Subject: Electric gripper for our bin-picking cells

Hello,

We build bin-picking cells round a small collaborative arm. For it we need an electric two-finger parallel gripper on a quick-change coupling, with its leads and plugs. We expect to sell about 1,000 a year. It is a premium product: reliability and a quick swap count for more than the last bit of cost.

The work is 15 to 28 mm wide, partly round, and weighs up to 2 kg, held by friction alone. Grip force must be selectable from 50 to 200 N, both fingers together, with 125 N as the rated value. Each finger closes at up to 53 mm/s. The work must be centred, and must stay held if the power fails; someone then has to be able to free it by hand. Fingers get pushed onto the heap, so 200 N along the gripper's axis must do no harm.

The arm's flange is ISO 9409-1-50-4-M6. Please stay under 190 mm from flange to fingertips, 100 mm across (leads aside) and 1.4 kg with the connecting lead. The wrist gives 24 V, 1 A on a 3-pole M8 socket, and signals, including IO-Link, on a 4-pole one. Gears and electronics need IP40.

Operators swap grippers by hand, without tools. A knock on one side must not release the gripper, and exposed contacts must be dead while the halves are apart. Our storage fork has two tines, 5 mm thick and 51 mm apart. Air tools will later use the same robot half, so the coupling needs one small air way for 6 bar, blanked on this gripper.

Please add to the box an extension lead with a straight 8-pole M12 plug, and terminal plugs at 3.5 mm pitch for the cabinet: 2 x 9, 2 x 10 and 1 x 8 poles, the last with flanges.

Kind regards

The designer's answer:

## What the bin asks of the fingers

Work from 15 to 28 mm needs 6.5 mm of travel a finger. Some 2 mm a side to enter the heap brings that to 8.5, so I take 10 mm: the pads stand 32 mm apart open and 12 mm shut.

A 2 kg part weighs 19.6 N. At 125 N summed, each pad presses with 62.5 N, so friction must exceed 19.6 / 125 = 0.16. Dry TPU at about 0.4 gives 2.5 times the weight at rest. The 50 N step just carries 2 kg with no margin; it is for light work.

At 200 N each finger carries 100 N, at worst at its tip. The 200 N push may land on one finger alone.

## Holding without power

| Choice | Option | At the brief's limits | Result |
|---|---|---|---|
| Drive | Worm, pinion, two racks | Locks itself; one pinion centres both jaws | Chosen |
| | Spur gears and a brake | Less loss, but a brake must hold 1.0 N m / 64 = 16 mN m and draw current to open | One more part on which the held work depends |
| | Screw with left and right threads | Can lock too, but its gears stand at one end of the jaws' way | No hollow shaft for a force spring |
| Force | Stiff train | Any settling of the pads loses force | Rejected |
| | Spring in the train | 1.4 mm of jaw travel at 200 N, so 0.1 mm of settling costs 14 N | Chosen |
| Coupling | Dovetail slide, two latches | Contacts meet end-on at the end of the slide | Chosen |
| | Bayonet | Pins at 1.5 mm pitch wipe across their neighbours | Rejected |
| | Central ball lock | Takes the middle, where lead and contact board lie | Rejected |

## From 24 V to 200 N

The pinion has 10 teeth of module 1, so its radius is 5 mm and 200 N summed needs 1.0 N m. A single-start worm on a 32-tooth wheel, and spur gears of 20, 44 and 40 teeth, give 32 x 2 = 64 : 1.

I reckon with 37% for the worm, 90% for spurs and racks and 79% for the guides, 26% in all. The flat brushless motor, 32 mm across and 17 long, gives 38 mN m rated: 0.038 x 64 / 0.005 x 0.26 = 126 N. 200 N takes 60 mN m, and its short peak of 76 reaches that even at 21%.

At 53 mm/s the motor turns 53 / 5 x 64 = 678 rad/s, or 6,480 rpm of its 7,200. Full force at full speed would take 200 x 0.053 / 0.26 = 41 W, and the supply gives 24. So the jaws travel fast while free, and 200 N can be built at no more than 31 mm/s.

The worm's lead angle is 3.3 degrees, so it holds while friction exceeds about 0.055. A 6 mm worm of the same module would need 0.094, too near what grease gives. A hexagon key through the back of the shell turns the worm to free the work.

The wheel runs loose on the hollow pinion shaft and drives it through six steel leaves, 0.6 x 4.4 mm. They give about 4.5 N m a radian, soften the rotor's impact and keep the force with the power off. The controller reads force as their twist, from the Hall count against a position sensor in the housing, which reads a magnet in one jaw.

Gripping pushes the worm back with about 1.27 N m / 9.6 mm = 132 N, into a 695 bearing and a circlip. Opening loads the 684 in front. Two 688 carry shaft and wheel, and a 683 the idler.

## Jaws that do not jam

The finger pulls 50 mm below the guide's middle. Each jaw therefore has a 44 mm rack arm that stays wholly in the housing at both ends of travel. The guide forces are 100 x 50 / 44 = 114 N at each end; at a friction of 0.1 they cost 23 N. With a 20 mm arm they would cost 50 N.

With 100 N at the fingertip:

- Jaw, arm at its last tooth gap, 3.86 x 6.92 mm: an end force of 100 x 59.5 / 44 = 135 N, x 30 mm / 30.8 mm³ = about 130 MPa.
- Jaw, neck under the arm, 11.5 x 3.45 mm: 5,550 N mm / 76 mm³ = 73 MPa.
- Finger carrier, at its notched neck: 4,630 / 67 = about 69 MPa.
- Two M2.5 carrier screws, 6.2 mm from the tilting edge: 4,850 / 6.2 / 2 = 390 N each.

A 200 N push on one finger adds about 200 x 6.1 / 23 = 53 MPa in the jaw's neck. Fingers unscrew from their carriers, and each pad has a shallow groove for round work.

## A coupling that draws itself tight

Two steel rails in the robot half hold a wedge plate on the gripper. Their lips slope at 45 degrees and close in by ramps of 1 in 4. Two sprung hooks with 8 degree flanks push the plate into the ramps. With 12 N a spring and a friction of 0.1 on both faces, that is 24 / tan 19.4° = 68 N; I estimate some 135 N across the seam, still to be tested.

Both buttons must be pressed to let go, against up to 23 N each. A catch drops behind a step in the front one and blocks it. Turned round, the plate's wide end stops on the first ramps.

A switch under each latch opens when the latch is not home. Only with both closed does the coupling board put 24 V on the supply pins of its eight-pin contact block. The other four pins, for signals and for sensing the lock, would stay live with the halves apart, so the board cuts these too until a Hall switch on it senses a 3 x 2 mm magnet in the wedge plate. At home the magnet gives about 55 mT at 2.5 mm, and 12 are enough; from 5 mm short of home outward it gives under 2, and the switch needs at least 3. So these pins come alive only when the tool plate covers them. Grooves 5.5 mm high, with 50.6 mm between their floors, take the storage fork. A 2 mm air way crosses the seam through an O-ring and ends in two screw plugs.

## Pieces and how they are made

At 1,000 a year, machining from bar and plate suits the metal parts. Only the curved covers and the pads earn moulds.

| Pieces | Material | Process | What it asks |
|---|---|---|---|
| Robot body, tool plate, adapter, lid | 6061-T6 | turned, milled or drilled | rounded pocket corners |
| Release buttons | 6061-T6 | milled | open steps |
| Drive housing, motor bracket, wedge plate, fingers | 7075-T6 | milled; housing and wedge plate hard-anodised | straight cutter access |
| Rails, latches, catch | 42CrMo4 | milled; latches hardened | close ramps and flanks |
| Jaws, worm, pinion shaft | 16MnCr5 | machined, case-hardened, ground | grinding stock |
| Worm wheel; idler; other spur gears | phosphor bronze; brass; 42CrMo4 | turned, hobbed | hob run-out |
| Leaves; end plates; gear cover | spring steel; 42CrMo4; stainless 304 | laser-cut; end plates countersunk | flat outlines |
| Finger carriers, sleeves | stainless 303 | milled; turned | |
| Port plugs | brass | turned | |
| Latch springs | spring steel | coiled | |
| Shell, collar; pads | PC-ABS; TPU | injection-moulded | draft, even walls |
| Window; dust seal | acrylic; foam | laser-cut | |
| Two circuit boards | FR4 | etched, assembled | |

Motor, bearings, sensor, switches, magnets, contact blocks, plugs, leads and screws are bought.

## Leads

The 4.2 mm lead enters the robot half by an M8 gland, reaches the coupling board through a central bore, and splits outside into the two M8 plugs. In the gripper, leads run from the contact pads through tool plate and adapter to plugs on the controller board, which stands on the back of the motor bracket.

## Assembly and service

1. Jaws, with their carriers, slide into the housing; end plates close it.
2. The pinion shaft goes in from above with both jaws against their plates, which times them.
3. The worm is screwed in past the wheel and gets its circlip.
4. Bracket, motor, gears and cover follow; four M3 x 50 screws tie adapter, bracket and housing.
5. The tool half goes on, then board, collar, shell and fingers.
6. In the robot half, the rails are pushed outward while their screws are tightened.

Four screws free the shell once the fingers are off and the jaws stand open.

## Check against the brief

| Target | Verdict |
|---|---|
| 15 to 28 mm work, centred | Met: 12 to 32 mm |
| 2 kg by friction | Met at rest from 125 N, if gripped near the centre of mass; fast moves and oily work to be tested |
| 50 to 200 N, 125 rated | 200 N met by calculation down to 21%; 125 N at the motor's rated torque not shown, as it needs 25.7% and the 26% is to be tested: if it falls short, a stronger motor must go in. For lower steps the controller must slow the jaws before contact, as the rotor's impact at 53 mm/s alone gives about 200 N |
| 53 mm/s a finger | Within the motor's reach while free, not at 200 N; only some 13 mm/s where hands can reach in, to be tested |
| Held without power, freed by hand | Socket and hole provided for a 2.5 mm hexagon key, which isn't among the pieces yet and must be added to the box; holding under vibration to be tested |
| 200 N along the axis | Met on one finger, at its outer edge and while gripping: 73 + 53 + 200 x 11.8 / 76 = 157 MPa in the jaw's neck, which yields near 600, and 69 + 200 x 8.8 / 67 = 95 MPa in the carrier's, near 190 |
| Flange, wrist sockets, 24 V 1 A | Flange and plugs met: four M6 on 50 mm, M8 with 3 and 4 pins. 1 A not shown at the top step: the motor's copper loss must be added to the 24 W sum and the speed cut to suit; draw to be tested |
| 190 mm long, 100 mm across | Met: 169, and under 90 over buttons and catch |
| 1.4 kg | Met by estimate: 1.2 |
| IP40, gears and electronics | Missed at the racks and pinion, as the jaws' ways are open below: each way needs a sliding cover that leaves gaps under 1 mm at any point of the stroke, whose room and friction are to be worked out; the rest to be tested |
| Hand swap, no release by one knock, dead contacts | Met by layout: the supply pins wait for both latches, the signal and lock-sensing pins for the magnet in the wedge plate; IO-Link is to be tested through the coupling board's switches |
| Storage fork | Met: 0.2 mm free a side |
| Air way, 6 bar | Provided and blanked; leakage to be tested |
| Box contents | Extension lead and terminal plugs met; the hexagon key must be added |
| Premium price | Not costed |
| Reliability | Open: the buyer has yet to name the cycles, over which worm wheel, leaves and ways must then be proved |

Weak spots: the jaws' ways are open below and have no wipers, so grit will wear them; the covers they need must carry wipers too. The hooks take up only ±0.14 mm along the slide, and I estimate the parts' scatter at ±0.12, so the ramps need ±0.012 mm. At 200 N the fingers can hurt a hand; each cell's risk assessment must choose the force step, and keep hands out where that step would hurt, as a finger can be as thick as the work. Where hands can reach in, the controller also closes with no more than 50 N, and builds up the chosen force only when the position sensor finds the jaws at the width set for the work; at 53 mm/s the rotor's impact winds the leaves to about 200 N, so there it closes at some 53 x 50 / 200 = 13 mm/s, to be tested. The model below doesn't have the covers of the jaws' ways or the hexagon key yet; these, this test and those of the rated force and the 1 A hold up its release.

design.py (build123d, millimetres) builds the pieces and their assembly, and ends with product, the parts list, where each made piece names the folder of its shop programs. Its other words: bodies: what moves as one, the first standing still; joins: how the copies of a body hold; joints: a tree, each at 0 in the pose drawn; after: joints that move first; holds_by: the pair that keeps a setting, or hand, or load; stops: copies that meet at the end of a range; couples: gears, screws, belts and cables; followers: pushed along until they touch; springs: their two ends; cables: drawn only; order: each copy with the way it comes from, and how far; show: about six seconds of the product at work; stands: false if it is held, hung or bolted down; mounted: what a wall, door or bench holds; comes_out: pulls right out; beside: lies by the product; part_of: the larger machine; carries: the load of its use; yearly: how many are made in a year; spec: the ratings, loads, sizes and flows of such a product; drives: what moves each axis; tools: tool points with their payload; tolerances: datums, sizes and fits that matter, by piece. Part 1 of 3:

FILE: design.py
"""Electric two-finger parallel gripper on a quick-change coupling, with its leads and plugs."""
import math
from functools import cache
from typing import NamedTuple

from build123d import *


UP, DOWN, RIGHT, LEFT, FRONT, BACK = (0, 0, 1), (0, 0, -1), (1, 0, 0), (-1, 0, 0), (0, -1, 0), (0, 1, 0)
SIDES = (-1, 1)
ON_BASE = (Align.CENTER, Align.CENTER, Align.MIN)
PLAY = 0.05  # a side, where machined pieces slide or nest
PRESS, BOND = 0.02, 0.03  # interference of pins; play of a bonded seat
LEAD_IN, BELOW_FLUSH = 0.3, 0.2
COARSE = {2: 0.4, 2.5: 0.45, 3: 0.5, 4: 0.7, 5: 0.8, 6: 1}
CLEAR = {2: 2.4, 2.5: 2.9, 3: 3.4, 4: 4.5, 6: 6.6}
SUNK_HEAD = {2.5: 4.7, 3: 6.72, 4: 8}  # DIN 965 M2.5, ISO 10642 M3, DIN 7991 M4: across the rim
SUNK_CONE = {2.5: 5.5, 3: 6.72, 4: 8.6}  # across the cone, run on to the head's top
SINK = {d: cone + 2 * BELOW_FLUSH for d, cone in SUNK_CONE.items()}
WEDGE_HEAD = 8.96  # ISO 10642 M4
DRILL_POINT = 140


class Holes(NamedTuple):
    """Like holes. kind: drill, flat (a flat floor), tap, ream, or seat (bored, with a flat floor)."""
    name: str
    at: list
    along: tuple
    d: float
    depth: float
    kind: str = "drill"
    through: bool = False
    counter: tuple = ()  # counterbore: diameter, depth
    sink: float = 0  # countersink: diameter
    fine: float = 0  # pitch of a fine thread
    beyond: float = 0  # depth of the core hole, where it runs on past the thread

    @property
    def pitch(self):
        return self.fine or COARSE[self.d]

    @property
    def core(self):
        """Diameter and depth of the drill that goes first."""
        if self.kind == "tap":
            return self.d - self.pitch, self.beyond or self.depth + 2 * self.pitch
        return (round(self.d - 0.2, 1), self.depth + 0.6) if self.kind == "ream" else (self.d, self.depth)

    @property
    def mouth(self):
        """Diameter of the countersink or lead-in."""
        return self.sink or (self.d + 2 * LEAD_IN if self.kind in ("ream", "seat") else 0)


def polar(r, degrees):
    return r * math.cos(math.radians(degrees)), r * math.sin(math.radians(degrees))


def facing(y):
    """A plane across the gripper at y, seen from the back: its x is -X, its y is Z."""
    return Plane((0, y, 0), x_dir=LEFT, z_dir=BACK)


def spun(points):
    """A solid of revolution about Z through (radius, z) points."""
    return Solid.revolve(Face(Wire.make_polygon([(r, 0, z) for r, z in points])), 360, Axis.Z)


def drill(*groups):
    """Cuts groups of holes into the piece that is being built."""
    for h in groups:
        r, top = h.d / 2, h.counter[1] if h.counter else 0
        outline = [(0, 0), *([(h.counter[0] / 2, 0), (h.counter[0] / 2, top)] if h.counter else [])]
        outline += [(h.mouth / 2, top), (r, top + h.mouth / 2 - r)] if h.mouth > h.d else [(r, top)]
        outline.append((r, h.depth))
        if h.through or h.kind in ("flat", "seat"):
            outline.append((0, h.depth))
        else:
            core, deep = h.core[0] / 2, h.core[1]
            outline += [(core, h.depth), (core, deep)] if core < r else []
            outline.append((0, deep + core / math.tan(math.radians(DRILL_POINT / 2))))
        add([Plane(at, z_dir=h.along) * spun(outline) for at in h.at], mode=Mode.SUBTRACT)


def block(x, y, z, r=0, axis=Axis.Z, mode=Mode.ADD):
    """A block or pocket between pairs of coordinates; r rounds its edges along axis."""
    solid = Solid.make_box(*(abs(b - a) for a, b in (x, y, z)), Plane((min(x), min(y), min(z))))
    add(solid.fillet(r, solid.edges().filter_by(axis)) if r else solid, mode=mode)


def pocket(x, y, z, r=0, axis=Axis.Z):
    block(x, y, z, r, axis, Mode.SUBTRACT)


def both(half):
    return -half, half


# ---------------------------------------------------------------- heights over the fingertips
Z_TIP, Z_SHELL, Z_HOUSING = 0, 44, 48
HOUSING_H, BRACKET_H, ADAPTER_H, PLATE_H, BODY_H = 37, 40, 8, 17, 20
ADAPTER_SEAT = 1  # the adapter enters the tool plate so far
Z_BRACKET = Z_HOUSING + HOUSING_H
Z_ADAPTER = Z_BRACKET + BRACKET_H
Z_SEAM = Z_ADAPTER + ADAPTER_H - ADAPTER_SEAT + PLATE_H
Z_FLANGE = Z_SEAM + BODY_H
STROKE = 10

# ---------------------------------------------------------------- robot half (z = 0 is the flange face)
COUPLING_R, RIM_CHAMFER = 37.5, 0.5
SPIGOT_D, SPIGOT_H, SCREW_CIRCLE_R = 31.5, 3, 25  # ISO 9409-1-50-4-M6
FLANGE_SCREWS = [polar(SCREW_CIRCLE_R, a) for a in (45, 135, 225, 315)]
FLANGE_GRIP, FLANGE_HEAD_ROOM, FLANGE_PIN_DEPTH = 6, 11, 6
RAIL_SCREWS = [polar(32, a) for a in (60, 90, 120)]
BLOCK_SCREWS = [polar(24.5, a) for a in (-22, 22)]
BOARD_POST = polar(25, 157)
LID_D, LID_HEAD, LID_THREAD, LID_H, LID_PINS = 24, 1.2, 22, 6, 8.8
CHANNEL_HALF, CHANNEL_END, CHANNEL_H, MOUTH_HALF = 24.5, 25, 6, 26.5  # slot for the wedge plate, flared at its mouth
RAIL_R, RAIL_HALF = 35.6, 22
BAY_X, BAY_HALF, BOARD_T = (-27, 28), 13.5, 1.6  # bay of the coupling board
CEILING = CHANNEL_H - BODY_H
BAY_TOP, TRACK_ROOM = CEILING + BOARD_T + 0.1, (7.5, 2.5)  # half width and depth of the relief over the board's parts and tracks
GLAND_Z, GLAND_FACE, CABLE_WAY_D, BUSH_X = -7.5, 36.5, 6, (-32, -10)
AIR_X, AIR_D, SEAL_RAMP, PLUG_FACE, PLUG_HEAD, PLUG_RELIEF = 31.2, 2, 0.4, 37.1, 1.2, 1.5
UPPER_PORT_Z, UPPER_PLUG = -7.5, (7, 5, 0.5, 6)  # head, thread, pitch, length
LOWER_PORT_Z, LOWER_PLUG = -8, (11, 8, 1, 8)
CATCH_AT, CATCH_SEAT, CATCH_FRONT, CATCH_BACK, CATCH_PLAY = (-6.5, -7.5), 36, 42, 38, 0.1
CATCH_HUB, CATCH_ARM, CATCH_L, CATCH_TAIL, TAIL_T, CATCH_SWING = 10, 6, 14.8, 3, 1.3, 90
# Behind the catch's hub, seen from the front: radius and angle of its detent ball and of its stop pin
DETENT, DETENT_FACE, DETENT_GROOVE = (4.5, 180), 35.9, 1.8
CATCH_STOP, STOP_PIN, STOP_OUT = (3.8, 50), (2, 6), 1.5


def behind_catch(place, y):
    x, z = polar(*place)
    return CATCH_AT[0] + x, -y, CATCH_AT[1] + z


def port(z, plug):
    head, thread, pitch, length = plug
    sunk = COUPLING_R - PLUG_FACE
    return Holes("air port", [(COUPLING_R, 0, z)], LEFT, thread, sunk + length + 1.6 * pitch, "tap", counter=(head + 0.2, sunk + PLUG_HEAD), fine=pitch)


BODY_HOLES = [
    Holes("lid", [(0, 0, SPIGOT_H)], DOWN, LID_THREAD, 7.5, "tap", counter=(LID_D + 0.2, LID_HEAD), fine=1, beyond=16),
    Holes("flange pin", [(SCREW_CIRCLE_R, 0, 0)], DOWN, 6 - PRESS, FLANGE_PIN_DEPTH, "ream"),
    Holes("rail screws", [(x, s * y, 0) for x, y in RAIL_SCREWS for s in SIDES], DOWN, CLEAR[4], -CEILING, through=True, sink=SINK[4]),
    Holes("pin block screws", [(*p, 0) for p in BLOCK_SCREWS], DOWN, CLEAR[3], -CEILING, through=True, sink=SINK[3]),
    Holes("board screw", [(*BOARD_POST, 0)], DOWN, CLEAR[2.5], -CEILING, through=True, sink=SINK[2.5]),
    Holes("marking holes", [(*polar(18.3, a), 0) for a in (45, 225)], DOWN, 1.5, 2),
    Holes("index hole", [(33.7, 0, 0)], DOWN, 2, 1.5),
    Holes("flange screws", [(*p, CEILING) for p in FLANGE_SCREWS], UP, CLEAR[6], -CEILING, through=True, counter=(FLANGE_HEAD_ROOM, -CEILING - FLANGE_GRIP)),
    Holes("room for the board's post", [(*BOARD_POST, BAY_TOP)], UP, 5.5, 3, "flat"),
    Holes("air way", [(AIR_X, 0, -BODY_H)], UP, AIR_D, BODY_H + UPPER_PORT_Z),
    port(UPPER_PORT_Z, UPPER_PLUG),
    Holes("gland", [(-COUPLING_R, 0, GLAND_Z)], RIGHT, 8, 6.8, "tap", counter=(12, COUPLING_R - GLAND_FACE), fine=1),
    Holes("cable way", [(-COUPLING_R, 0, GLAND_Z)], RIGHT, CABLE_WAY_D, COUPLING_R + BUSH_X[1], through=True),
    Holes("catch pivot", [(CATCH_AT[0], -COUPLING_R, CATCH_AT[1])], BACK, 3, 7.5, "tap", counter=(CATCH_HUB + 0.5, COUPLING_R - CATCH_SEAT)),
    Holes("detent", [behind_catch(DETENT, COUPLING_R)], BACK, 4, 12, "tap", counter=(4.2, COUPLING_R - DETENT_FACE + 0.5)),
    Holes("stop of the catch", [behind_catch(CATCH_STOP, CATCH_SEAT)], BACK, STOP_PIN[0], STOP_PIN[1] - STOP_OUT, "ream", sink=STOP_PIN[0]),  # H7 on m6
]
BODY_OUTLINE = [(0, SPIGOT_H), (SPIGOT_D / 2 - 0.5, SPIGOT_H), (SPIGOT_D / 2, SPIGOT_H - 0.5), (SPIGOT_D / 2, 0), (COUPLING_R - RIM_CHAMFER, 0),
                (COUPLING_R, -RIM_CHAMFER), (COUPLING_R, LEAD_IN - BODY_H), (COUPLING_R - LEAD_IN, -BODY_H), (0, -BODY_H)]


def rail_plan(play):
    """Outline of both rails together, or of their seats. The rails' backs lie against the seats, and only their ends have play."""
    with BuildSketch() as plan:
        Circle(RAIL_R)
        Rectangle(2 * (RAIL_HALF - play), 2 * COUPLING_R, mode=Mode.INTERSECT)
        fillet(plan.vertices(), 4.5)
    return plan.sketch


def make_robot_body():
    with BuildPart() as body:
        add(spun(BODY_OUTLINE))
        pocket((-2 * COUPLING_R, CHANNEL_END), both(CHANNEL_HALF), (-BODY_H, CEILING), 4.5)
        extrude(Pos(0, 0, -BODY_H) * rail_plan(0), CHANNEL_H, mode=Mode.SUBTRACT)
        with BuildSketch(Plane.XY.offset(-BODY_H)):
            rim = -math.sqrt(COUPLING_R**2 - MOUTH_HALF**2)
            half = [(-RAIL_HALF, CHANNEL_HALF), (rim, MOUTH_HALF), (-COUPLING_R, MOUTH_HALF)]
            Polygon(*half, *[(x, -y) for x, y in half[::-1]], align=None)
        extrude(amount=CHANNEL_H, mode=Mode.SUBTRACT)
        pocket(BAY_X, both(BAY_HALF), (-BODY_H, BAY_TOP), 3.2)
        pocket((0, BAY_X[1]), both(TRACK_ROOM[0]), (-BODY_H, BAY_TOP + TRACK_ROOM[1]), 3.2)
        with BuildSketch(Plane.XZ.offset(-TRACK_ROOM[0] / 2)):  # the air seal slides in under this ramp
            Polygon((BAY_X[1], -BODY_H), (BAY_X[1] + SEAL_RAMP, -BODY_H), (BAY_X[1], SEAL_RAMP - BODY_H), align=None)
        extrude(amount=TRACK_ROOM[0], dir=FRONT, mode=Mode.SUBTRACT)
        drill(*BODY_HOLES)
    return body.part


# The plate's narrow end enters with 2 mm to spare each way; turned round, its wide end stops on the first ramps, 20 mm short of the contacts.
LIP_Y, LIP_LAND, LIP_H, LIP_ENDS = 21.5, 1, 3, (-19, 15.5)  # the lips pass the heads of the flange screws
RAMP_X, RAMP_STEP, NECK_H = (7, 11), 1, LIP_LAND - 0.15
HOOK_HALF, HOOK_Y, HOOK_TAPER, NOTCH_END = 4, (18.7, 24.7), 8, 27.5
# The hooks take up 0.14 mm along the slide, and a ramp shows an error across the slide fourfold: their faces are held so close, each way, coating included.
RAMP_BAND, HOOK_BAND, RAMP_ANGLE = 0.012, 0.02, math.degrees(math.atan2(RAMP_STEP, RAMP_X[1] - RAMP_X[0]))
RAIL_HOLES = [Holes("rail screws", [(*p, CHANNEL_H) for p in RAIL_SCREWS], DOWN, 4, CHANNEL_H, "tap", through=True)]


def lip_line(play=0.0):
    """Edge of the rear lip, from the mouth inward. With play its level runs stand back."""
    near, far = RAMP_X
    steps = [(-2 * COUPLING_R, 1), (-far, 1), (-near, 0), (near, 0), (far, -1), (2 * COUPLING_R, -1)]
    return [(x + play * (far - near) / RAMP_STEP, LIP_Y + k * RAMP_STEP - play) for x, k in steps]


def dovetail(play, top):
    """The room between the lips, or the body of the wedge plate."""
    line = lip_line(play)
    with BuildPart() as tail:
        with BuildSketch(Plane.XY.offset(NECK_H)) as neck:
            Polygon(*line, *[(x, -y) for x, y in line[::-1]], align=None)
            offset(amount=NECK_H - LIP_LAND, kind=Kind.INTERSECTION)
        extrude(neck.sketch, top - NECK_H)
        draft(tail.faces().filter_by(Axis.Z, reverse=True), Plane.XY.offset(NECK_H), -45)
        extrude(neck.sketch, -NECK_H)
    return tail.part


def hook_plan(reach, play, r):
    """Outline of the rear hook, or of its notch; the flank toward the mouth bears."""
    half = HOOK_HALF - (reach - HOOK_Y[0]) * math.tan(math.radians(HOOK_TAPER))
    with BuildSketch() as plan:
        Polygon((-HOOK_HALF, HOOK_Y[0]), (HOOK_HALF + play, HOOK_Y[0]), (half + play, reach), (-half, reach), align=None)
        fillet(plan.vertices().group_by(Axis.Y)[-1], r)
    return plan.sketch


def make_rail():
    with BuildPart() as rail:
        with BuildSketch():
            add(rail_plan(PLAY))
            with Locations((0, CHANNEL_HALF)):
                Rectangle(2 * COUPLING_R, COUPLING_R, align=(Align.CENTER, Align.MIN), mode=Mode.INTERSECT)
        extrude(amount=CHANNEL_H)
        with BuildSketch():
            Polygon((LIP_ENDS[0], CHANNEL_HALF), *lip_line()[2:5], (LIP_ENDS[1], CHANNEL_HALF), align=None)  # its first ramp also pushes the latch back
        extrude(amount=LIP_H)
        add(dovetail(0, LIP_H), mode=Mode.SUBTRACT)
        extrude(hook_plan(NOTCH_END, 0.3, 2.1), CHANNEL_H, mode=Mode.SUBTRACT)
        drill(*RAIL_HOLES)
    return rail.part


def make_front_rail():
    with BuildPart() as rail:
        add(mirror(make_rail(), Plane.XZ, mode=Mode.PRIVATE))
    return rail.part


def plug_outline(head, thread, pitch, length):
    """A flush screw plug with its face on z = 0, and a relief under the head."""
    r, root, relief = thread / 2, thread / 2 - 0.7 * pitch, PLUG_HEAD + PLUG_RELIEF
    return [(0, 0), (head / 2 - 0.2, 0), (head / 2, -0.2), (head / 2, -PLUG_HEAD), (root, -PLUG_HEAD), (root, -relief), (r, -relief),
            (r, 0.6 * pitch - length), (r - 0.6 * pitch, -length), (0, -length)]


def spanner_holes(r, d):
    return Holes("pin spanner", [(s * r, 0, 0) for s in SIDES], DOWN, d, 1.5)


LID_PLUG = (LID_D, LID_THREAD, 1, LID_H)
LID_HOLES, UPPER_PLUG_HOLES, LOWER_PLUG_HOLES = [spanner_holes(LID_PINS, 1.5)], [spanner_holes(1.1, 1)], [spanner_holes(3.6, 1.2)._replace(depth=0.7)]


def make_lid():
    with BuildPart() as lid:
        add(spun(plug_outline(*LID_PLUG)))
        drill(*LID_HOLES)
    return lid.part


def make_upper_plug():
    with BuildPart() as plug:
        add(spun(plug_outline(*UPPER_PLUG)))
        drill(*UPPER_PLUG_HOLES)
    return plug.part


def make_lower_plug():
    with BuildPart() as plug:
        add(spun(plug_outline(*LOWER_PLUG)))
        drill(*LOWER_PLUG_HOLES)
    return plug.part


CATCH_T, CATCH_STEP = CATCH_FRONT - CATCH_SEAT - CATCH_PLAY, CATCH_BACK - CATCH_SEAT - CATCH_PLAY
CATCH_HOLES = [Holes("pivot", [(0, 0, CATCH_T)], DOWN, 4.05, CATCH_T, "ream", through=True),
               Holes("seal wire", [(CATCH_ARM / 2, -7.5, (CATCH_T + CATCH_STEP) / 2)], LEFT, 2, CATCH_ARM, through=True)]
DETENT_ANGLES, STOP_NOTCH_H = (DETENT[1], DETENT[1] + CATCH_SWING), STOP_OUT + 0.1


def make_safety_catch():
    """Its tail drops into the front button, which then can't be pressed. A ball holds it locked or open with about 6 N at the tail."""
    with BuildPart() as catch:
        Cylinder(CATCH_HUB / 2, CATCH_T, align=ON_BASE)
        block(both(CATCH_ARM / 2), (-CATCH_L, 0), (CATCH_STEP, CATCH_T), 1.5)
        pocket(both(CATCH_ARM), (-CATCH_L, CATCH_TAIL - CATCH_L), (CATCH_STEP + TAIL_T, CATCH_T))
        with BuildSketch():  # the ends of this notch stop on the pin
            Circle(0.6 * CATCH_HUB)
            Circle(CATCH_STOP[0], mode=Mode.SUBTRACT)
            Polygon((0, 0), *[polar(CATCH_HUB, CATCH_STOP[1] + a) for a in (0, CATCH_SWING)], align=None, mode=Mode.INTERSECT)
            offset(amount=STOP_PIN[0] / 2 + 0.02)
        extrude(amount=STOP_NOTCH_H, mode=Mode.SUBTRACT)
        for angle in DETENT_ANGLES:
            with BuildSketch(Plane.YZ.rotated((0, 0, angle))):
                Polygon((-DETENT_GROOVE / 2, 0), (DETENT_GROOVE / 2, 0), (0, DETENT_GROOVE / 2), align=None)
            extrude(amount=CATCH_HUB, mode=Mode.SUBTRACT)
        drill(*CATCH_HOLES)
    return catch.part


COUPLING_BOARD_X, COUPLING_BOARD_HALF, COUPLING_BOARD_R = (BAY_X[0] + 0.3, BAY_X[1] - 0.3), BAY_HALF - 0.3, 3
COUPLING_BOARD_HOLES = [(BLOCK_SCREWS, 3.2), ([BOARD_POST], 2.7), (FLANGE_SCREWS, FLANGE_HEAD_ROOM)]  # the flange screws back out past the board
INLET_X = 4  # middle of the lead's socket


def make_coupling_board():
    with BuildPart() as board:
        block(COUPLING_BOARD_X, both(COUPLING_BOARD_HALF), (0, BOARD_T), COUPLING_BOARD_R)
        for places, d in COUPLING_BOARD_HOLES:
            with Locations(*places):
                Hole(d / 2)
    return board.part


# ---------------------------------------------------------------- tool half (z = 0 is the seam)
PARK_Y, PARK_Z = 25.3, (-14, -8.5)  # grooves for the fork of a storage station
COLLAR_PILOT_R, COLLAR_PILOT_H, ADAPTER_R, HOLLOW_R, HOLLOW_FLOOR = 34.75, 4.5, 30, 20, -14
COLLAR_RING, RING_ROOT_R, RING_GROOVE = (67, 1.5), 33.8, (-PLATE_H - 3.3, -PLATE_H - 1.3)  # O-ring, squeezed by 22%
LATCH_HALF, LATCH_DEPTH, LATCH_TOP, LATCH_NOSE_H, LATCH_TRAVEL = 12.5, 6, -0.2, 4, 3.6  # the rear latch and button are as the front ones
LATCH_Y, LATCH_STEP, LATCH_ROOM = (13, 36), 26, 9  # from the axis: its ends, its step, the end of its pocket
LATCH_PIN, LATCH_PIN_L, LATCH_PIN_SEAT, SPRING_SEAT, SPRING_Z = (7, 17), 16, 6, 22, -3
TAKE_UP = 1  # a hook may seat so much deeper or shallower, which takes up tolerance and wear
BUTTON_HALF, BUTTON_R, BUTTON_BACK, BUTTON_Z, BUTTON_SCREW = 10.5, 42.5, 30.2, (-8.4, -0.6), 33.7
TOOL_SCREWS = [(sx * 16.5, sy * 17) for sx in SIDES for sy in SIDES]
WEDGE_SCREWS = [(-27, 0), (-5, 0)]
WEDGE_PINS = [(s * LATCH_PIN[0], -s * LATCH_PIN[1]) for s in SIDES]  # they also stop the latches
ADAPTER_PIN = (-8, -22.5)
LEAD_SLOT_X, LEAD_SLOT_HALF = (1, 20), 3.5  # passes the plug of the tool lead
RELIEF_ANGLE = -25.5
AIR_RING, SEAL_SEAT = (3, 1), (4.9, 0.8)  # O-ring, squeezed by 20%; its seat grips it
# A switch stands under each latch, which presses it when it is 1.8 mm short of home
SWITCH, SWITCH_AT, SWITCH_TOP = (12.8, 5.8, 6.5), (-3, -12), -LATCH_DEPTH - 0.15
SWITCH_PIN_X, SWITCH_PIN_D, SWITCH_PIN_OUT, SWITCH_TAGS, SWITCH_TAG_L = -1.5, 1.6, 0.9, (-5.08, 0, 5.08), 3.5
SWITCH_FLOOR, SWITCH_SEAT, TAG_SLOT = SWITCH_TOP - SWITCH[2], (8.5, SWITCH[1] / 2 + PLAY), (7.5, 2.2)  # half sizes
CAM_H, CAM_ANGLE, CAM_OFF = 1.1, 30, 2
PLATE_SEAT = ADAPTER_SEAT - PLATE_H
PLATE_HOLES = [
    Holes("tool screws", [(*p, 0) for p in TOOL_SCREWS], DOWN, CLEAR[4], -PLATE_SEAT, through=True),
    Holes("wedge screws", [(*p, 0) for p in WEDGE_SCREWS], DOWN, 4, -PLATE_SEAT, "tap", through=True),
    Holes("latch pins", [(*p, -LATCH_DEPTH) for p in WEDGE_PINS], DOWN, 3 - PRESS, LATCH_PIN_SEAT, "ream"),
    Holes("air way", [(AIR_X, 0, 0)], DOWN, AIR_D, -LOWER_PORT_Z, counter=SEAL_SEAT),
    Holes("adapter pin", [(*ADAPTER_PIN, PLATE_SEAT)], UP, 3, 4.5, "ream"),
    port(LOWER_PORT_Z, LOWER_PLUG),
]
RELIEF_HOLE = Holes("strain relief point", [(*polar(COUPLING_R, RELIEF_ANGLE), LOWER_PORT_Z)], (*polar(-1, RELIEF_ANGLE), 0), 4, 5.5, "tap")
PLATE_OUTSIDE = [(COLLAR_PILOT_R - LEAD_IN, -PLATE_H - COLLAR_PILOT_H), (COLLAR_PILOT_R, LEAD_IN - PLATE_H - COLLAR_PILOT_H), (COLLAR_PILOT_R, -PLATE_H),
                 (COUPLING_R - RIM_CHAMFER, -PLATE_H), (COUPLING_R, RIM_CHAMFER - PLATE_H), (COUPLING_R, -LEAD_IN), (COUPLING_R - LEAD_IN, 0)]
PLATE_INSIDE = [(ADAPTER_R + LEAD_IN, -PLATE_H - COLLAR_PILOT_H), (ADAPTER_R, LEAD_IN - PLATE_H - COLLAR_PILOT_H), (ADAPTER_R, PLATE_SEAT),
                (HOLLOW_R, PLATE_SEAT), (HOLLOW_R, HOLLOW_FLOOR)]


def round_switch(side, half):
    """x and y limits of a pocket about the front (-1) or rear (1) switch."""
    return [[-side * at + v for v in both(h)] for at, h in zip(SWITCH_AT, half)]


def make_tool_plate():
    with BuildPart() as plate:
        add(spun([*PLATE_OUTSIDE, (0, 0), (0, HOLLOW_FLOOR), *PLATE_INSIDE[::-1]]))
        add(spun([(RING_ROOT_R, z) for z in RING_GROOVE] + [(COUPLING_R, z) for z in RING_GROOVE[::-1]]), mode=Mode.SUBTRACT)
        for s in SIDES:
            pocket(both(COUPLING_R), (s * PARK_Y, s * COUPLING_R), PARK_Z)
            pocket((-LATCH_HALF - 2 * PLAY, LATCH_HALF), (s * LATCH_ROOM, s * 2 * COUPLING_R), (-LATCH_DEPTH, 0), 2.1)  # the latch bears on its +x wall
            pocket(*round_switch(s, SWITCH_SEAT), (SWITCH_FLOOR, -LATCH_DEPTH), 2.1)
            pocket(*round_switch(s, TAG_SLOT), (HOLLOW_FLOOR, SWITCH_FLOOR), 2.1)
            pocket(both(BUTTON_HALF + 0.2), (s * PARK_Y, s * 2 * COUPLING_R), (PARK_Z[1], 0), 2.1)
        pocket(LEAD_SLOT_X, both(LEAD_SLOT_HALF), (HOLLOW_FLOOR, 0), 3.2)
        drill(*PLATE_HOLES, RELIEF_HOLE)
    return plate.part


WEDGE_H, WEDGE_HALF, WEDGE_END, WEDGE_PLAY = CHANNEL_H - 0.1, CHANNEL_HALF - 0.2, CHANNEL_END - 0.4, 0.1  # only its ramps touch
HOOK_H, HOOK_ROOM = LIP_H - 0.1, (HOOK_HALF + 0.3, 12.3, LIP_H + 0.15)  # half width, inner end, height
CONTACT_X, CONTACT_Z, CONTACT_PITCH, POLES = 19, 2.6, 1.5, 8  # where pins and pads meet
HOME_X, HOME_SEAT = 9, (3.1, 2.1)  # a magnet in the plate stands here under the coupling board's Hall switch; diameter and depth of its seat
PAD_BLOCK = dict(back=12.5, ears=4, half=9, ear_half=11.5, h=4.5)
WEDGE_HOLES = [
    Holes("screws", [(*p, WEDGE_H) for p in TOOL_SCREWS + WEDGE_SCREWS], DOWN, CLEAR[4], WEDGE_H, through=True, sink=WEDGE_HEAD + 2 * BELOW_FLUSH),
    Holes("dowels", [(*p, 0) for p in WEDGE_PINS], UP, 3, WEDGE_H, "ream", through=True),
    Holes("magnet", [(HOME_X, 0, WEDGE_H)], DOWN, *HOME_SEAT, "flat"),
]


def pad_block_plan(play, reach):
    with BuildSketch() as plan:
        with Locations((PAD_BLOCK["back"] + PAD_BLOCK["ears"] / 2, 0)):
            SlotOverall(2 * (PAD_BLOCK["ear_half"] + play), PAD_BLOCK["ears"] + 2 * play, rotation=90)
        with Locations((PAD_BLOCK["back"], 0)):
            Rectangle(reach - PAD_BLOCK["back"], 2 * (PAD_BLOCK["half"] + play), align=(Align.MIN, Align.CENTER))
    return plan.sketch


def make_wedge_plate():
    with BuildPart() as wedge:
        block((-2 * COUPLING_R, WEDGE_END), both(WEDGE_HALF), (0, WEDGE_H), 5)
        Cylinder(COUPLING_R - LEAD_IN, WEDGE_H, align=ON_BASE, mode=Mode.INTERSECT)
        add(dovetail(WEDGE_PLAY, CHANNEL_H), mode=Mode.INTERSECT)
        pocket((CONTACT_X, 2 * COUPLING_R), both(BAY_HALF), (0, WEDGE_H), 2.1)
        for s in SIDES:
            pocket(both(HOOK_ROOM[0]), (s * HOOK_ROOM[1], s * COUPLING_R), (0, HOOK_ROOM[2]), 2.1)
        extrude(pad_block_plan(0.1, CHANNEL_END), PAD_BLOCK["h"] + PLAY, mode=Mode.SUBTRACT)
        drill(*WEDGE_HOLES)
    return wedge.part


LATCH_HOLES = [
    Holes("spring seat", [(0, -LATCH_Y[0], SPRING_Z)], FRONT, 4.3, SPRING_SEAT - LATCH_Y[0], "flat"),
    Holes("button screw", [(0, -BUTTON_SCREW, -LATCH_DEPTH)], UP, 2.5, LATCH_NOSE_H, "tap", through=True),
]
CAM_AT, CAM_R = (SWITCH_AT[0] + SWITCH_PIN_X, CAM_OFF - LATCH_Y[0], -LATCH_DEPTH), CAM_OFF + CAM_H / math.tan(math.radians(CAM_ANGLE))
CAM_DEPTH = CAM_R * math.tan(math.radians(CAM_ANGLE))


def make_latch():
    with BuildPart() as latch:
        block(both(LATCH_HALF), (-LATCH_Y[1], -LATCH_Y[0]), (-LATCH_DEPTH, LATCH_TOP))
        chamfer(latch.edges().filter_by(Axis.Z).group_by(Axis.Y)[-1], 1.5)
        pocket(both(LATCH_HALF), (-LATCH_Y[1], -LATCH_STEP), (LATCH_NOSE_H - LATCH_DEPTH, 0))
        extrude(Pos(0, 0, LATCH_TOP) * Rot(0, 0, 180) * hook_plan(HOOK_Y[1], 0, 0.8), HOOK_H - LATCH_TOP)
        with BuildSketch(Plane.XY.offset(-LATCH_DEPTH)):
            with Locations((LATCH_PIN[0], -LATCH_PIN[1] - (LATCH_TRAVEL - TAKE_UP) / 2)):
                SlotOverall(LATCH_TRAVEL + TAKE_UP + 3.04, 3.3, rotation=90)  # its ends stop on the pin
        extrude(amount=LATCH_DEPTH, mode=Mode.SUBTRACT)
        with Locations(CAM_AT):
            Cone(CAM_R, 0, CAM_DEPTH, align=ON_BASE, mode=Mode.SUBTRACT)  # the cam of the switch
        drill(*LATCH_HOLES)
    return latch.part


TAIL_STEP_Y, TAIL_STEP_DEPTH = CATCH_BACK + TAIL_T + TAKE_UP, 2.2  # the catch's tail drops behind this step
BUTTON_HOLES = [Holes("screw", [(0, -BUTTON_SCREW, BUTTON_Z[0])], UP, CLEAR[2.5], -BUTTON_Z[0] - LATCH_DEPTH, through=True, sink=SINK[2.5])]


def make_release_button():
    with BuildPart() as button:
        with BuildSketch(Plane.XY.offset(BUTTON_Z[0])) as plan:
            Circle(BUTTON_R)
            with Locations((0, -BUTTON_BACK)):
                Rectangle(2 * BUTTON_HALF, BUTTON_R, align=(Align.CENTER, Align.MAX), mode=Mode.INTERSECT)
            fillet(plan.vertices().group_by(Axis.Y)[0], 1.2)
        extrude(amount=BUTTON_Z[1] - BUTTON_Z[0])
        pocket(both(LATCH_HALF), (-LATCH_Y[1], 0), (-LATCH_DEPTH, 0))
        pocket(both(LATCH_HALF), (-TAIL_STEP_Y, 0), (BUTTON_Z[1] - TAIL_STEP_DEPTH, 0))
        drill(*BUTTON_HOLES)
    return button.part


SPRING = dict(wire=0.6, outer=4, active_coils=11, free_length=17, fitted_length=SPRING_SEAT - LATCH_ROOM)  # 12 N latched, 23 N pressed


def make_latch_spring():
    with BuildPart() as spring:
        Cylinder(SPRING["outer"] / 2, SPRING["fitted_length"], align=ON_BASE)
        Hole(SPRING["outer"] / 2 - SPRING["wire"])
    return spring.part


# ---------------------------------------------------------------- gearing
# Gears, racks and guides are greased at assembly with a synthetic gear grease with PTFE, NLGI 2; the worm's flanks are polished.
SPUR_M, MOTOR_Z, IDLER_Z, GEAR_Z, SPUR_W, SPUR_BACKLASH = 0.5, 20, 44, 40, 3, 0.04
WORM_M, WORM_D, WHEEL_Z, WHEEL_W, WHEEL_TIP_R, WORM_BACKLASH = 0.6, 10.4, 32, 5, 10.4, 0.08
PINION_M, PINION_Z, PINION_SHIFT, RACK_BACKLASH = 1, 10, 0.35, 0.05
PRESSURE = math.radians(20)
HELIX = math.asin(WORM_M / WORM_D)  # 3.3 degrees: the worm locks itself down to a friction of 0.055
WORM_LEAD, WHEEL_R = math.pi * WORM_M / math.cos(HELIX), WORM_M * WHEEL_Z / 2 / math.cos(HELIX)
PINION_R = PINION_M * PINION_Z / 2
WORM_X, WORM_Z, MOTOR_HEIGHT = WHEEL_R + WORM_D / 2, 29, 22.5  # over the undersides of housing and bracket
# Axes of the spur gears in the bracket's x and z.
GEAR_AT, MOTOR_AT = Vector(WORM_X, WORM_Z - HOUSING_H), Vector(0, MOTOR_HEIGHT)
TO_GEAR, TO_MOTOR, SPAN = SPUR_M * (GEAR_Z + IDLER_Z) / 2, SPUR_M * (MOTOR_Z + IDLER_Z) / 2, (MOTOR_AT - GEAR_AT).length
IDLER_AT = GEAR_AT + (MOTOR_AT - GEAR_AT).normalized().rotate(Axis.Z, -math.degrees(math.acos((TO_GEAR**2 + SPAN**2 - TO_MOTOR**2) / (2 * TO_GEAR * SPAN)))) * TO_GEAR
B683, B684, B688, B695 = (3, 7, 3), (4, 9, 4), (8, 16, 5), (5, 13, 4)  # bore, outside, width


def gear_face(module, teeth, backlash, shift=0.0, helix=0.0, addendum=1.0):
    """Involute teeth, 2.25 modules deep; one of them points along +x."""
    r, pressure = module * teeth / 2 / math.cos(helix), math.atan(math.tan(PRESSURE) / math.cos(helix))
    base, tip, root = r * math.cos(pressure), r + module * (addendum + shift), r - module * (1.25 - shift)

    def half(radius):
        roll = math.acos(min(base / radius, 1))
        return (math.pi / 2 + 2 * shift * math.tan(PRESSURE)) / teeth - backlash / 2 / r + math.tan(pressure) - pressure - math.tan(roll) + roll

    def at(radius, angle):
        return Vector(radius * math.cos(angle), radius * math.sin(angle))

    low = max(base, root)
    radii, edges = [low + (tip - low) * (k / 4) ** 1.5 for k in range(5)], []
    for middle in (2 * math.pi * k / teeth for k in range(teeth)):
        rise, fall = [at(q, middle - half(q)) for q in radii], [at(q, middle + half(q)) for q in radii[::-1]]
        edges += [Edge.make_spline(rise), Edge.make_three_point_arc(rise[-1], at(tip, middle), fall[0]), Edge.make_spline(fall)]
        gap = middle + math.pi / teeth
        edges.append(Edge.make_spline([fall[-1], at(root + 0.15 * module, middle + half(low) + 0.01 * module / r), at(root, gap),
                                       at(root + 0.15 * module, 2 * gap - middle - half(low) - 0.01 * module / r), at(low, 2 * gap - middle - half(low))])
                     if low > root + 0.4 * module else Edge.make_three_point_arc(fall[-1], at(root, gap), at(low, 2 * gap - middle - half(low))))
    return Face(Wire(edges))


def meshed(turn, teeth, centre, other_teeth, other_centre):
    """The turn about +y at which a second spur gear meshes with a first one that stands at turn."""
    line = math.degrees(math.atan2(other_centre.Y - centre.Y, centre.X - other_centre.X))
    return line + 180 + 180 / other_teeth - (turn - line) * teeth / other_teeth


def flatted(d, flat):
    """Section of a shaft end with a flat on its +x side."""
    with BuildSketch() as section:
        Circle(d / 2)
        with Locations((d / 2 - flat, 0)):
            Rectangle(d, d, align=(Align.MIN, Align.CENTER), mode=Mode.SUBTRACT)
    return section.sketch


MOTOR_SHAFT, WORM_END = (3, 0.3), (B684[0], 0.5)  # diameter, depth of the flat
PINION_BORE, GEAR_BORE = ((d + PLAY, flat - PLAY) for d, flat in (MOTOR_SHAFT, WORM_END))  # with a bond line, wider at the milled flat
IDLER_W, IDLER_EYE = SPUR_W + 0.6, 6  # the bearing's outer ring stops on this shoulder
IDLER_SEAT = Holes("bearing 683", [(0, 0, 0)], UP, B683[1] + BOND, B683[2], "seat")


def make_motor_pinion():
    with BuildPart() as gear:
        extrude(gear_face(SPUR_M, MOTOR_Z, SPUR_BACKLASH), SPUR_W)
        extrude(flatted(*PINION_BORE), SPUR_W, mode=Mode.SUBTRACT)
    return gear.part


def make_idler_gear():
    with BuildPart() as gear:
        extrude(gear_face(SPUR_M, IDLER_Z, SPUR_BACKLASH), IDLER_W)
        Hole(IDLER_EYE / 2)
        drill(IDLER_SEAT)
    return gear.part


def make_worm_gear():
    with BuildPart() as gear:
        extrude(gear_face(SPUR_M, GEAR_Z, SPUR_BACKLASH), SPUR_W)
        extrude(flatted(*GEAR_BORE), SPUR_W, mode=Mode.SUBTRACT)
    return gear.part


# Places along y, which is the worm's own z.
DRIVE_X, DRIVE_Y, GEAR_FLOOR, IDLER_FLOOR, GEAR_FACE, MOTOR_FACE = 27, 13.5, -9.9, -9.3, -13.2, -5.2
FRONT_BEARING, REAR_BEARING, WORM_THREAD = -8.9, 7.4, (-4.2, 5)
WORM_TIP_R, WORM_ROOT_R = WORM_D / 2 + WORM_M, WORM_D / 2 - 1.25 * WORM_M
WORM_ROOT_W = WORM_LEAD / 2 + WORM_BACKLASH - 2.5 * WORM_M * math.tan(PRESSURE)
KEY_AF, KEY_DEPTH = 2.5, 3  # socket for opening the jaws by hand


def worm_outline(stock=0.0):
    front, rear, shoulder, end = B684[0] / 2 + stock, B695[0] / 2 + stock, FRONT_BEARING + B684[2], REAR_BEARING + B695[2]
    return [(0, GEAR_FACE), (front - LEAD_IN, GEAR_FACE), (front, GEAR_FACE + LEAD_IN), (front, shoulder), (2.75, shoulder), (2.75, WORM_THREAD[0]),
            (WORM_TIP_R, WORM_THREAD[0]), (WORM_TIP_R, WORM_THREAD[1]), (3.6, WORM_THREAD[1]), (3.6, REAR_BEARING), (rear, REAR_BEARING),
            (rear, end - LEAD_IN), (rear - LEAD_IN, end), (0, end)]


KEY_PILOT = Holes("pilot of the socket", [(0, 0, REAR_BEARING + B695[2])], DOWN, KEY_AF, KEY_DEPTH + 0.8)


def make_worm():
    with BuildPart() as worm:
        add(spun(worm_outline()))
        root, out = WORM_ROOT_W / 2, WORM_TIP_R + 0.3
        wide = root + (out - WORM_ROOT_R) * math.tan(PRESSURE)
        section = Face(Wire.make_polygon([(WORM_ROOT_R, 0, -root), (out, 0, -wide), (out, 0, wide), (WORM_ROOT_R, 0, root)]))
        turn = sweep(section, Edge.make_helix(WORM_LEAD, WORM_LEAD, WORM_D / 2), is_frenet=True, mode=Mode.PRIVATE)
        for k in range(-3, 4):
            add(Pos(0, 0, k * WORM_LEAD) * turn, mode=Mode.SUBTRACT)
        pocket((WORM_END[0] / 2 - WORM_END[1], WORM_END[0]), both(WORM_END[0]), (GEAR_FACE, GEAR_FACE + SPUR_W))
        drill(KEY_PILOT)
        with BuildSketch(Plane.XY.offset(REAR_BEARING + B695[2])):
            RegularPolygon(KEY_AF / 2, 6, major_radius=False)
        extrude(amount=-KEY_DEPTH, mode=Mode.SUBTRACT)
    return worm.part


# Heights over the housing's underside.
RIB_Z, RACK_Z, SLOT_HALF, GUIDE_HALF, GUIDE_LEAD = (2.5, 5.5), (8, 15), 8, 10.5, 0.5
RIB_END, RIB_CUTTER_D = 4.5, 16  # where the groove of a rib begins to run out
LOWER_BEARING, SPIGOT_DEPTH = RACK_Z[1] + 1, 2.5
UPPER_BEARING, PINION_TEETH = HOUSING_H - SPIGOT_DEPTH, (RACK_Z[0] + 0.3, RACK_Z[1] - 0.3)
# The wheel runs free on the hollow pinion shaft and drives it through a pack of torsion leaves, from a slot in its top to a broached hole in the shaft's foot.
# They give 4.5 N m a radian, 16 degrees or 1.4 mm of jaw travel at 200 N, and then hold 0.18 J: all that the rotor brings through the worm at full speed.
LEAVES, LEAF_T, LEAF_W, LEAF_HEAD, LEAF_Z, LEAF_GRIP = 6, 0.6, 4.4, 6.8, (1.5, 41), 3.5
LEAF_SLOT, LEAF_SOCKET, LEAF_BORE = LEAVES * LEAF_T + 2 * PLAY, LEAF_W + 3 * PLAY, 5.9
LEAF_HEAD_H, LEAF_NECK_R = 3, 1  # the necks are rounded against fatigue, and rest on the rim of the wheel's bore
SHAFT_D, SHOULDER_D, FOOT_D, SHAFT_TOP = B688[0] + 0.009, 10, 7.8, WORM_Z + WHEEL_W / 2 - 0.2  # the journals are m5
PINION_TIP_R = PINION_R + PINION_M * (1 + PINION_SHIFT)
SHAFT_BORE = Holes("room of the leaves", [(0, 0, SHAFT_TOP)], DOWN, LEAF_BORE, SHAFT_TOP - LEAF_Z[0] - LEAF_GRIP + 0.2)
BROACH_PILOT = Holes("pilot of the broach", [(0, 0, LEAF_Z[0])], UP, LEAF_SLOT + 0.1, LEAF_GRIP, through=True)

# The wheel's z = 0 is the middle of its teeth.
WHEEL_FOOT, WHEEL_SHOULDER, WHEEL_TOP = (z - WORM_Z for z in (LOWER_BEARING + B688[2] + PLAY, UPPER_BEARING, LEAF_Z[1]))
THROAT_R, THROAT_HALF = WORM_ROOT_R + 0.1, 1.55  # beyond this band the teeth run straight out, and let the grease in
WHEEL_HOLES = [Holes("shaft", [(0, 0, WHEEL_FOOT)], UP, SHAFT_D + 0.03, WHEEL_W / 2 - WHEEL_FOOT, "seat"),
               Holes("room of the leaves", [(0, 0, WHEEL_FOOT)], UP, LEAF_BORE, WHEEL_TOP - LEAF_GRIP + 0.2 - WHEEL_FOOT)]
WHEEL_OUTLINE = [(0, WHEEL_FOOT), (SHOULDER_D / 2, WHEEL_FOOT), (SHOULDER_D / 2, -WHEEL_W / 2), (WHEEL_TIP_R, -WHEEL_W / 2), (WHEEL_TIP_R, WHEEL_W / 2),
                 (SHOULDER_D / 2, WHEEL_W / 2), (SHOULDER_D / 2, WHEEL_SHOULDER), (SHAFT_D / 2, WHEEL_SHOULDER), (SHAFT_D / 2, WHEEL_TOP - LEAD_IN),
                 (SHAFT_D / 2 - LEAD_IN, WHEEL_TOP), (0, WHEEL_TOP)]


def throat_shift(z):
    """How far the teeth stand out at this height to follow the worm, in modules."""
    return (WORM_D / 2 - math.sqrt(WORM_D**2 / 4 - min(abs(z), THROAT_HALF) ** 2)) / WORM_M


def make_worm_wheel():
    """Its teeth and its throat wrap the worm, so that they touch along lines: 330 MPa at the rated force, 420 at 200 N."""
    with BuildPart() as wheel:
        sections = [Pos(0, 0, z) * Rot(0, 0, math.degrees(z * math.tan(HELIX) / WHEEL_R)) * gear_face(WORM_M, WHEEL_Z, WORM_BACKLASH, throat_shift(z), HELIX, 1.15)
                    for z in (-WHEEL_W / 2, *(k * THROAT_HALF / 2 for k in range(-2, 3)), WHEEL_W / 2)]
        loft(sections, ruled=True)
        Cylinder(SHOULDER_D / 2, 2 * WHEEL_TOP)
        add(spun(WHEEL_OUTLINE), mode=Mode.INTERSECT)
        Torus(WORM_X, THROAT_R, mode=Mode.SUBTRACT)
        drill(*WHEEL_HOLES)
        pocket(both(SHAFT_D), both(LEAF_SLOT / 2), (WHEEL_TOP - LEAF_GRIP, WHEEL_TOP))
    return wheel.part


def shaft_outline(stock=0.0):
    """The teeth are chamfered to enter the racks; their upper ends are the bearing's shoulder."""
    r, foot, (low, high) = SHAFT_D / 2 + stock, FOOT_D / 2, PINION_TEETH
    return [(0, LEAF_Z[0]), (foot - LEAD_IN, LEAF_Z[0]), (foot, LEAF_Z[0] + LEAD_IN), (foot, low), (PINION_TIP_R - 1.5, low), (PINION_TIP_R, low + 0.8), (PINION_TIP_R, high),
            (SHOULDER_D / 2, high), (SHOULDER_D / 2, LOWER_BEARING), (r, LOWER_BEARING), (r, SHAFT_TOP - LEAD_IN), (r - LEAD_IN, SHAFT_TOP), (0, SHAFT_TOP)]


def make_pinion_shaft():
    with BuildPart() as shaft:
        extrude(Pos(0, 0, PINION_TEETH[0]) * gear_face(PINION_M, PINION_Z, RACK_BACKLASH, PINION_SHIFT, addendum=1.05), LOWER_BEARING - PINION_TEETH[0])
        Cylinder(SHAFT_D / 2, SHAFT_TOP, align=ON_BASE)
        add(spun(shaft_outline()), mode=Mode.INTERSECT)
        drill(SHAFT_BORE, BROACH_PILOT)
        pocket(both(LEAF_SOCKET / 2), both(LEAF_SLOT / 2), (0, LEAF_Z[0] + LEAF_GRIP))
    return shaft.part


def make_torsion_leaf():
    """Cut from hardened precision strip, within 0.015 of its thickness. It hangs by its head in the wheel's slot; y is the height over the housing's underside."""
    foot, neck, top = LEAF_Z[0] + 0.2, LEAF_Z[1] - LEAF_HEAD_H, LEAF_Z[1]
    with BuildPart() as leaf:
        with BuildSketch() as flat:
            half = [(LEAF_W / 2 - 0.6, foot), (LEAF_W / 2, foot + 0.6), (LEAF_W / 2, neck), (LEAF_HEAD / 2, neck), (LEAF_HEAD / 2, top), (0, top), (0, foot)]
            Polygon(*half, align=None)
            fillet(flat.vertices().sort_by_distance((LEAF_W / 2, neck, 0))[0], LEAF_NECK_R)
            mirror(about=Plane.YZ)
        extrude(amount=LEAF_T)
    return leaf.part


def ring_outline(bore, outside, h, edge=0.2):
    return [(bore / 2, 0), (outside / 2 - edge, 0), (outside / 2, edge), (outside / 2, h - edge), (outside / 2 - edge, h), (bore / 2, h)]


SLEEVE = (3.2, 4.97, 3)  # bore, outside, height
SLEEVE_SEAT = (5, 1.6)


def make_centring_sleeve():
    with BuildPart() as sleeve:
        add(spun(ring_outline(*SLEEVE, LEAD_IN)))
    return sleeve.part


def sleeve_seats(places, z, along):
    return Holes("sleeve seats", [(*p, z) for p in places], along, *SLEEVE_SEAT, "seat", sink=SLEEVE_SEAT[0] + 0.3)


# ---------------------------------------------------------------- drive housing, bracket and adapter
TIE_SCREWS = [(sx * 23.5, sy * 7) for sx in SIDES for sy in SIDES]
TIE_SLEEVES, TIE_HEAD = TIE_SCREWS[::3], 3.3
BRACKET_PIN, ROOM_D = (-23.5, 0), 21.5
SHELL_SCREWS = [(-s * x, s * 11.4) for s in SIDES for x in (15, 23)]  # in the solid metal behind the ribs' grooves
END_SCREWS = [(s * 6.5, 18.7) for s in SIDES]  # y, z
COVER_SCREWS = [(-19, 30), (19, 30), (-10.5, -10)]  # x and z on the bracket
SENSOR_X, SENSOR_Z, SENSOR_H, SENSOR_T, SENSOR_SUNK = (-25.5, 14.5), 13.7, 4, 2.7, 1.2
LEAD_WAY_X, LEAD_WAY_Z = (-21, -14.5), (19, 33.5)  # way of the sensor's lead
CLIP_GROOVE = (13.6, 1.1)  # DIN 472 13 x 1
GEAR_ROOM_R, IDLER_ROOM_R, MOTOR_ROOM_R = 11, 12, 15.5
HOUSING_HOLES = [
    Holes("wheel room", [(0, 0, HOUSING_H)], DOWN, ROOM_D, HOUSING_H - LOWER_BEARING - B688[2], "seat"),
    Holes("bearing 688", [(0, 0, LOWER_BEARING + B688[2])], DOWN, B688[1], B688[2], "seat"),
    Holes("way of the pinion", [(0, 0, LOWER_BEARING)], DOWN, 13.3, LOWER_BEARING - RACK_Z[1], through=True),
    Holes("tie screws", [(*p, HOUSING_H) for p in TIE_SCREWS], DOWN, 3, 6.5, "tap"),
    Holes("bracket pin", [(*BRACKET_PIN, HOUSING_H)], DOWN, 3 - PRESS, 4, "ream"),
    Holes("worm room and bearing 695", [(WORM_X, DRIVE_Y, WORM_Z)], FRONT, B695[1], DRIVE_Y - FRONT_BEARING - B684[2], "seat"),
    Holes("bearing 684", [(WORM_X, FRONT_BEARING + B684[2], WORM_Z)], FRONT, B684[1], B684[2], "seat"),
    Holes("way of the worm", [(WORM_X, GEAR_FLOOR, WORM_Z)], BACK, 7, FRONT_BEARING - GEAR_FLOOR, through=True),
    Holes("cover screw", [(COVER_SCREWS[2][0], -DRIVE_Y, HOUSING_H + COVER_SCREWS[2][1])], BACK, 2.5, 4.8, "tap"),
    Holes("shell screws", [(*p, 0) for p in SHELL_SCREWS], UP, 2, 4.8, "tap"),
    *[Holes("end plate screws", [(s * DRIVE_X, y, z) for y, z in END_SCREWS], (-s, 0, 0), 2.5, 5.3, "tap") for s in SIDES],
]


def gear_room():
    """The pocket of the spur gears, in the bracket's coordinates."""
    with BuildSketch(facing(-DRIVE_Y)) as room:
        for at, r in ((GEAR_AT, GEAR_ROOM_R), (IDLER_AT, IDLER_ROOM_R), (MOTOR_AT, MOTOR_ROOM_R)):
            with Locations((-at.X, at.Y)):
                Circle(r)
    return room.sketch

def make_drive_housing():
    with BuildPart() as housing:
        block(both(DRIVE_X), both(DRIVE_Y), (0, HOUSING_H), 1.5)
        pocket(both(DRIVE_X), both(SLOT_HALF), (0, RACK_Z[1]))
        pocket(both(DRIVE_X), both(GUIDE_HALF), RACK_Z)
        with BuildSketch(Plane.XY.offset(RIB_Z[0])):
            with PolarLocations(0, 2):
                with Locations((DRIVE_X, GUIDE_HALF - RIB_CUTTER_D / 2)):
                    SlotCenterToCenter(2 * (DRIVE_X - RIB_END), RIB_CUTTER_D)
        extrude(amount=RIB_Z[1] - RIB_Z[0], mode=Mode.SUBTRACT)
        ends = housing.edges().group_by(Axis.X)
        mouths = (ends[0] + ends[-1]).filter_by_position(Axis.Y, *both(GUIDE_HALF + PLAY)).filter_by_position(Axis.Z, PLAY, RACK_Z[1] + PLAY)
        chamfer(mouths, GUIDE_LEAD)
        extrude(Pos(0, 0, HOUSING_H) * gear_room(), DRIVE_Y + GEAR_FLOOR, dir=BACK, mode=Mode.SUBTRACT)
        pocket(both(DRIVE_X), (-DRIVE_Y, SENSOR_SUNK - DRIVE_Y), (SENSOR_Z - SENSOR_H / 2 - PLAY, SENSOR_Z + SENSOR_H / 2 + PLAY))
        pocket(LEAD_WAY_X, both(DRIVE_Y), LEAD_WAY_Z, 3.2, Axis.Y)
        drill(*HOUSING_HOLES)
        with Locations(facing(REAR_BEARING + B695[2]) * Pos(-WORM_X, WORM_Z)):
            Cylinder(CLIP_GROOVE[0] / 2, CLIP_GROOVE[1], align=ON_BASE, mode=Mode.SUBTRACT)
    return housing.part


MOTOR_D, MOTOR_L, MOTOR_PILOT = 32, 17, (12, 1.5)  # the motor lies across the bracket
MOTOR_SCREWS = [polar(11, a) for a in (30, 150, 270)]
MOTOR_BAY_R, MOTOR_SLOT_HALF, IDLER_BOSS_D = 17, 9, 4.2
BOARD_SCREWS = [(s * 20, z) for s in SIDES for z in (6.5, 22.5)]  # x and z on the bracket
BRACKET_BACK, BOARD_Y, BOARD_BOSS_D = 12, 15, 5.5
BRACKET_HOLES = [
    Holes("bearing 688", [(0, 0, -SPIGOT_DEPTH)], UP, B688[1] + BOND, B688[2] + PLAY, "seat"),  # a bearing compound of medium strength holds the ring
    Holes("room of the wheel's top", [(0, 0, B688[2] - SPIGOT_DEPTH)], UP, 11, LEAF_Z[1] + 0.3 - UPPER_BEARING - B688[2], "flat"),
    Holes("tie screws", [(*p, BRACKET_H) for p in TIE_SCREWS], DOWN, CLEAR[3], BRACKET_H, through=True),
    sleeve_seats(TIE_SLEEVES, BRACKET_H, DOWN),
    Holes("bracket pin", [(*BRACKET_PIN, 0)], UP, 3, 4.5, "ream"),
    Holes("motor pilot", [(0, IDLER_FLOOR, MOTOR_HEIGHT)], BACK, MOTOR_PILOT[0], MOTOR_FACE - IDLER_FLOOR, "seat", through=True),
    Holes("motor screws", [(x, IDLER_FLOOR, MOTOR_HEIGHT + z) for x, z in MOTOR_SCREWS], BACK, CLEAR[3], MOTOR_FACE - IDLER_FLOOR, through=True, sink=SINK[3]),
    Holes("idler axle", [(IDLER_AT.X, GEAR_FACE + B683[2], IDLER_AT.Y)], BACK, B683[0] - PRESS, 3, "ream", sink=3.3),
    Holes("cover screws", [(x, -DRIVE_Y, z) for x, z in COVER_SCREWS[:2]], BACK, 2.5, 4.8, "tap"),
    Holes("board screws", [(x, BOARD_Y, z) for x, z in BOARD_SCREWS], FRONT, 2.5, 5.2, "tap"),
]


def make_motor_bracket():
    with BuildPart() as bracket:
        block(both(DRIVE_X), both(DRIVE_Y), (0, BRACKET_H), 1.5)
        pocket(both(DRIVE_X), (BRACKET_BACK, DRIVE_Y), (0, BRACKET_H))
        with Locations(*[facing(BRACKET_BACK) * Pos(-x, z) for x, z in BOARD_SCREWS]):
            Cylinder(BOARD_BOSS_D / 2, BOARD_Y - BRACKET_BACK, align=ON_BASE)
        r = ROOM_D / 2 - 0.02
        add(spun([(0, 0), (r, 0), (r, LEAD_IN - SPIGOT_DEPTH), (r - LEAD_IN, -SPIGOT_DEPTH), (0, -SPIGOT_DEPTH)]))
        extrude(gear_room(), DRIVE_Y + IDLER_FLOOR, dir=BACK, mode=Mode.SUBTRACT)
        with Locations(facing(GEAR_FACE + B683[2]) * Pos(-IDLER_AT.X, IDLER_AT.Y)):
            Cylinder(IDLER_BOSS_D / 2, IDLER_FLOOR - GEAR_FACE - B683[2], align=ON_BASE)
        with BuildSketch(facing(MOTOR_FACE)):
            with Locations((0, MOTOR_HEIGHT)):
                Circle(MOTOR_BAY_R)
                Rectangle(2 * MOTOR_SLOT_HALF, BRACKET_H, align=(Align.CENTER, Align.MIN))
        extrude(amount=DRIVE_Y - MOTOR_FACE, mode=Mode.SUBTRACT)
        drill(*BRACKET_HOLES)
    return bracket.part


ADAPTER_EYE_R, ADAPTER_SLOT_HALF = 17, 12.5
ADAPTER_HOLES = [
    Holes("tool screws", [(*p, ADAPTER_H) for p in TOOL_SCREWS], DOWN, 4, ADAPTER_H, "tap", through=True),
    Holes("tie screws", [(*p, ADAPTER_H) for p in TIE_SCREWS], DOWN, CLEAR[3], ADAPTER_H, through=True, counter=(6, TIE_HEAD)),
    Holes("adapter pin", [(*ADAPTER_PIN, ADAPTER_H)], DOWN, 3 - PRESS, 4, "ream"),
    sleeve_seats(TIE_SLEEVES, 0, UP),
]
ADAPTER_RING = (2 * ADAPTER_EYE_R, 2 * ADAPTER_R - 0.15, ADAPTER_H)


def make_adapter():
    with BuildPart() as adapter:
        add(spun(ring_outline(*ADAPTER_RING, LEAD_IN)))
        pocket(both(ADAPTER_SLOT_HALF), (0, 23), (0, ADAPTER_H), 4.5)  # way of the leads
        drill(*ADAPTER_HOLES)
    return adapter.part


COVER_T = 1
COVER_OUTLINE = [(-13.5, -14), (0, -20), (26.5, -20), (26.5, 39.5), (-23, 39.5), (-23, 22), (-13.5, 8)]  # x and z on the bracket


def make_gear_cover():
    with BuildPart() as cover:
        with BuildSketch() as flat:
            Polygon(*COVER_OUTLINE, align=None)
            fillet(flat.vertices(), 2)
            with Locations(*COVER_SCREWS):
                Circle(CLEAR[2.5] / 2, mode=Mode.SUBTRACT)
        extrude(amount=COVER_T)
    return cover.part


END_T, END_HALF, END_Z = 2, 11, (RACK_Z[0], 23)
END_HOLES = [Holes("screws", [(*p, END_T) for p in END_SCREWS], DOWN, CLEAR[2.5], END_T, through=True, sink=SINK[2.5])]


def make_end_plate():
    """Closes the racks' chamber, and stops the near jaw open and the far one shut."""
    with BuildPart() as plate:
        block(both(END_HALF), END_Z, (0, END_T), 1.5)
        drill(*END_HOLES)
    return plate.part


# ---------------------------------------------------------------- jaws and fingers (x from the gripper's axis, open)
JAW_X, JAW_Z, NOSE_R, NOSE_Z = (15.5, 29), (0.5, 7.5), 31.8, (-3, 5.2)
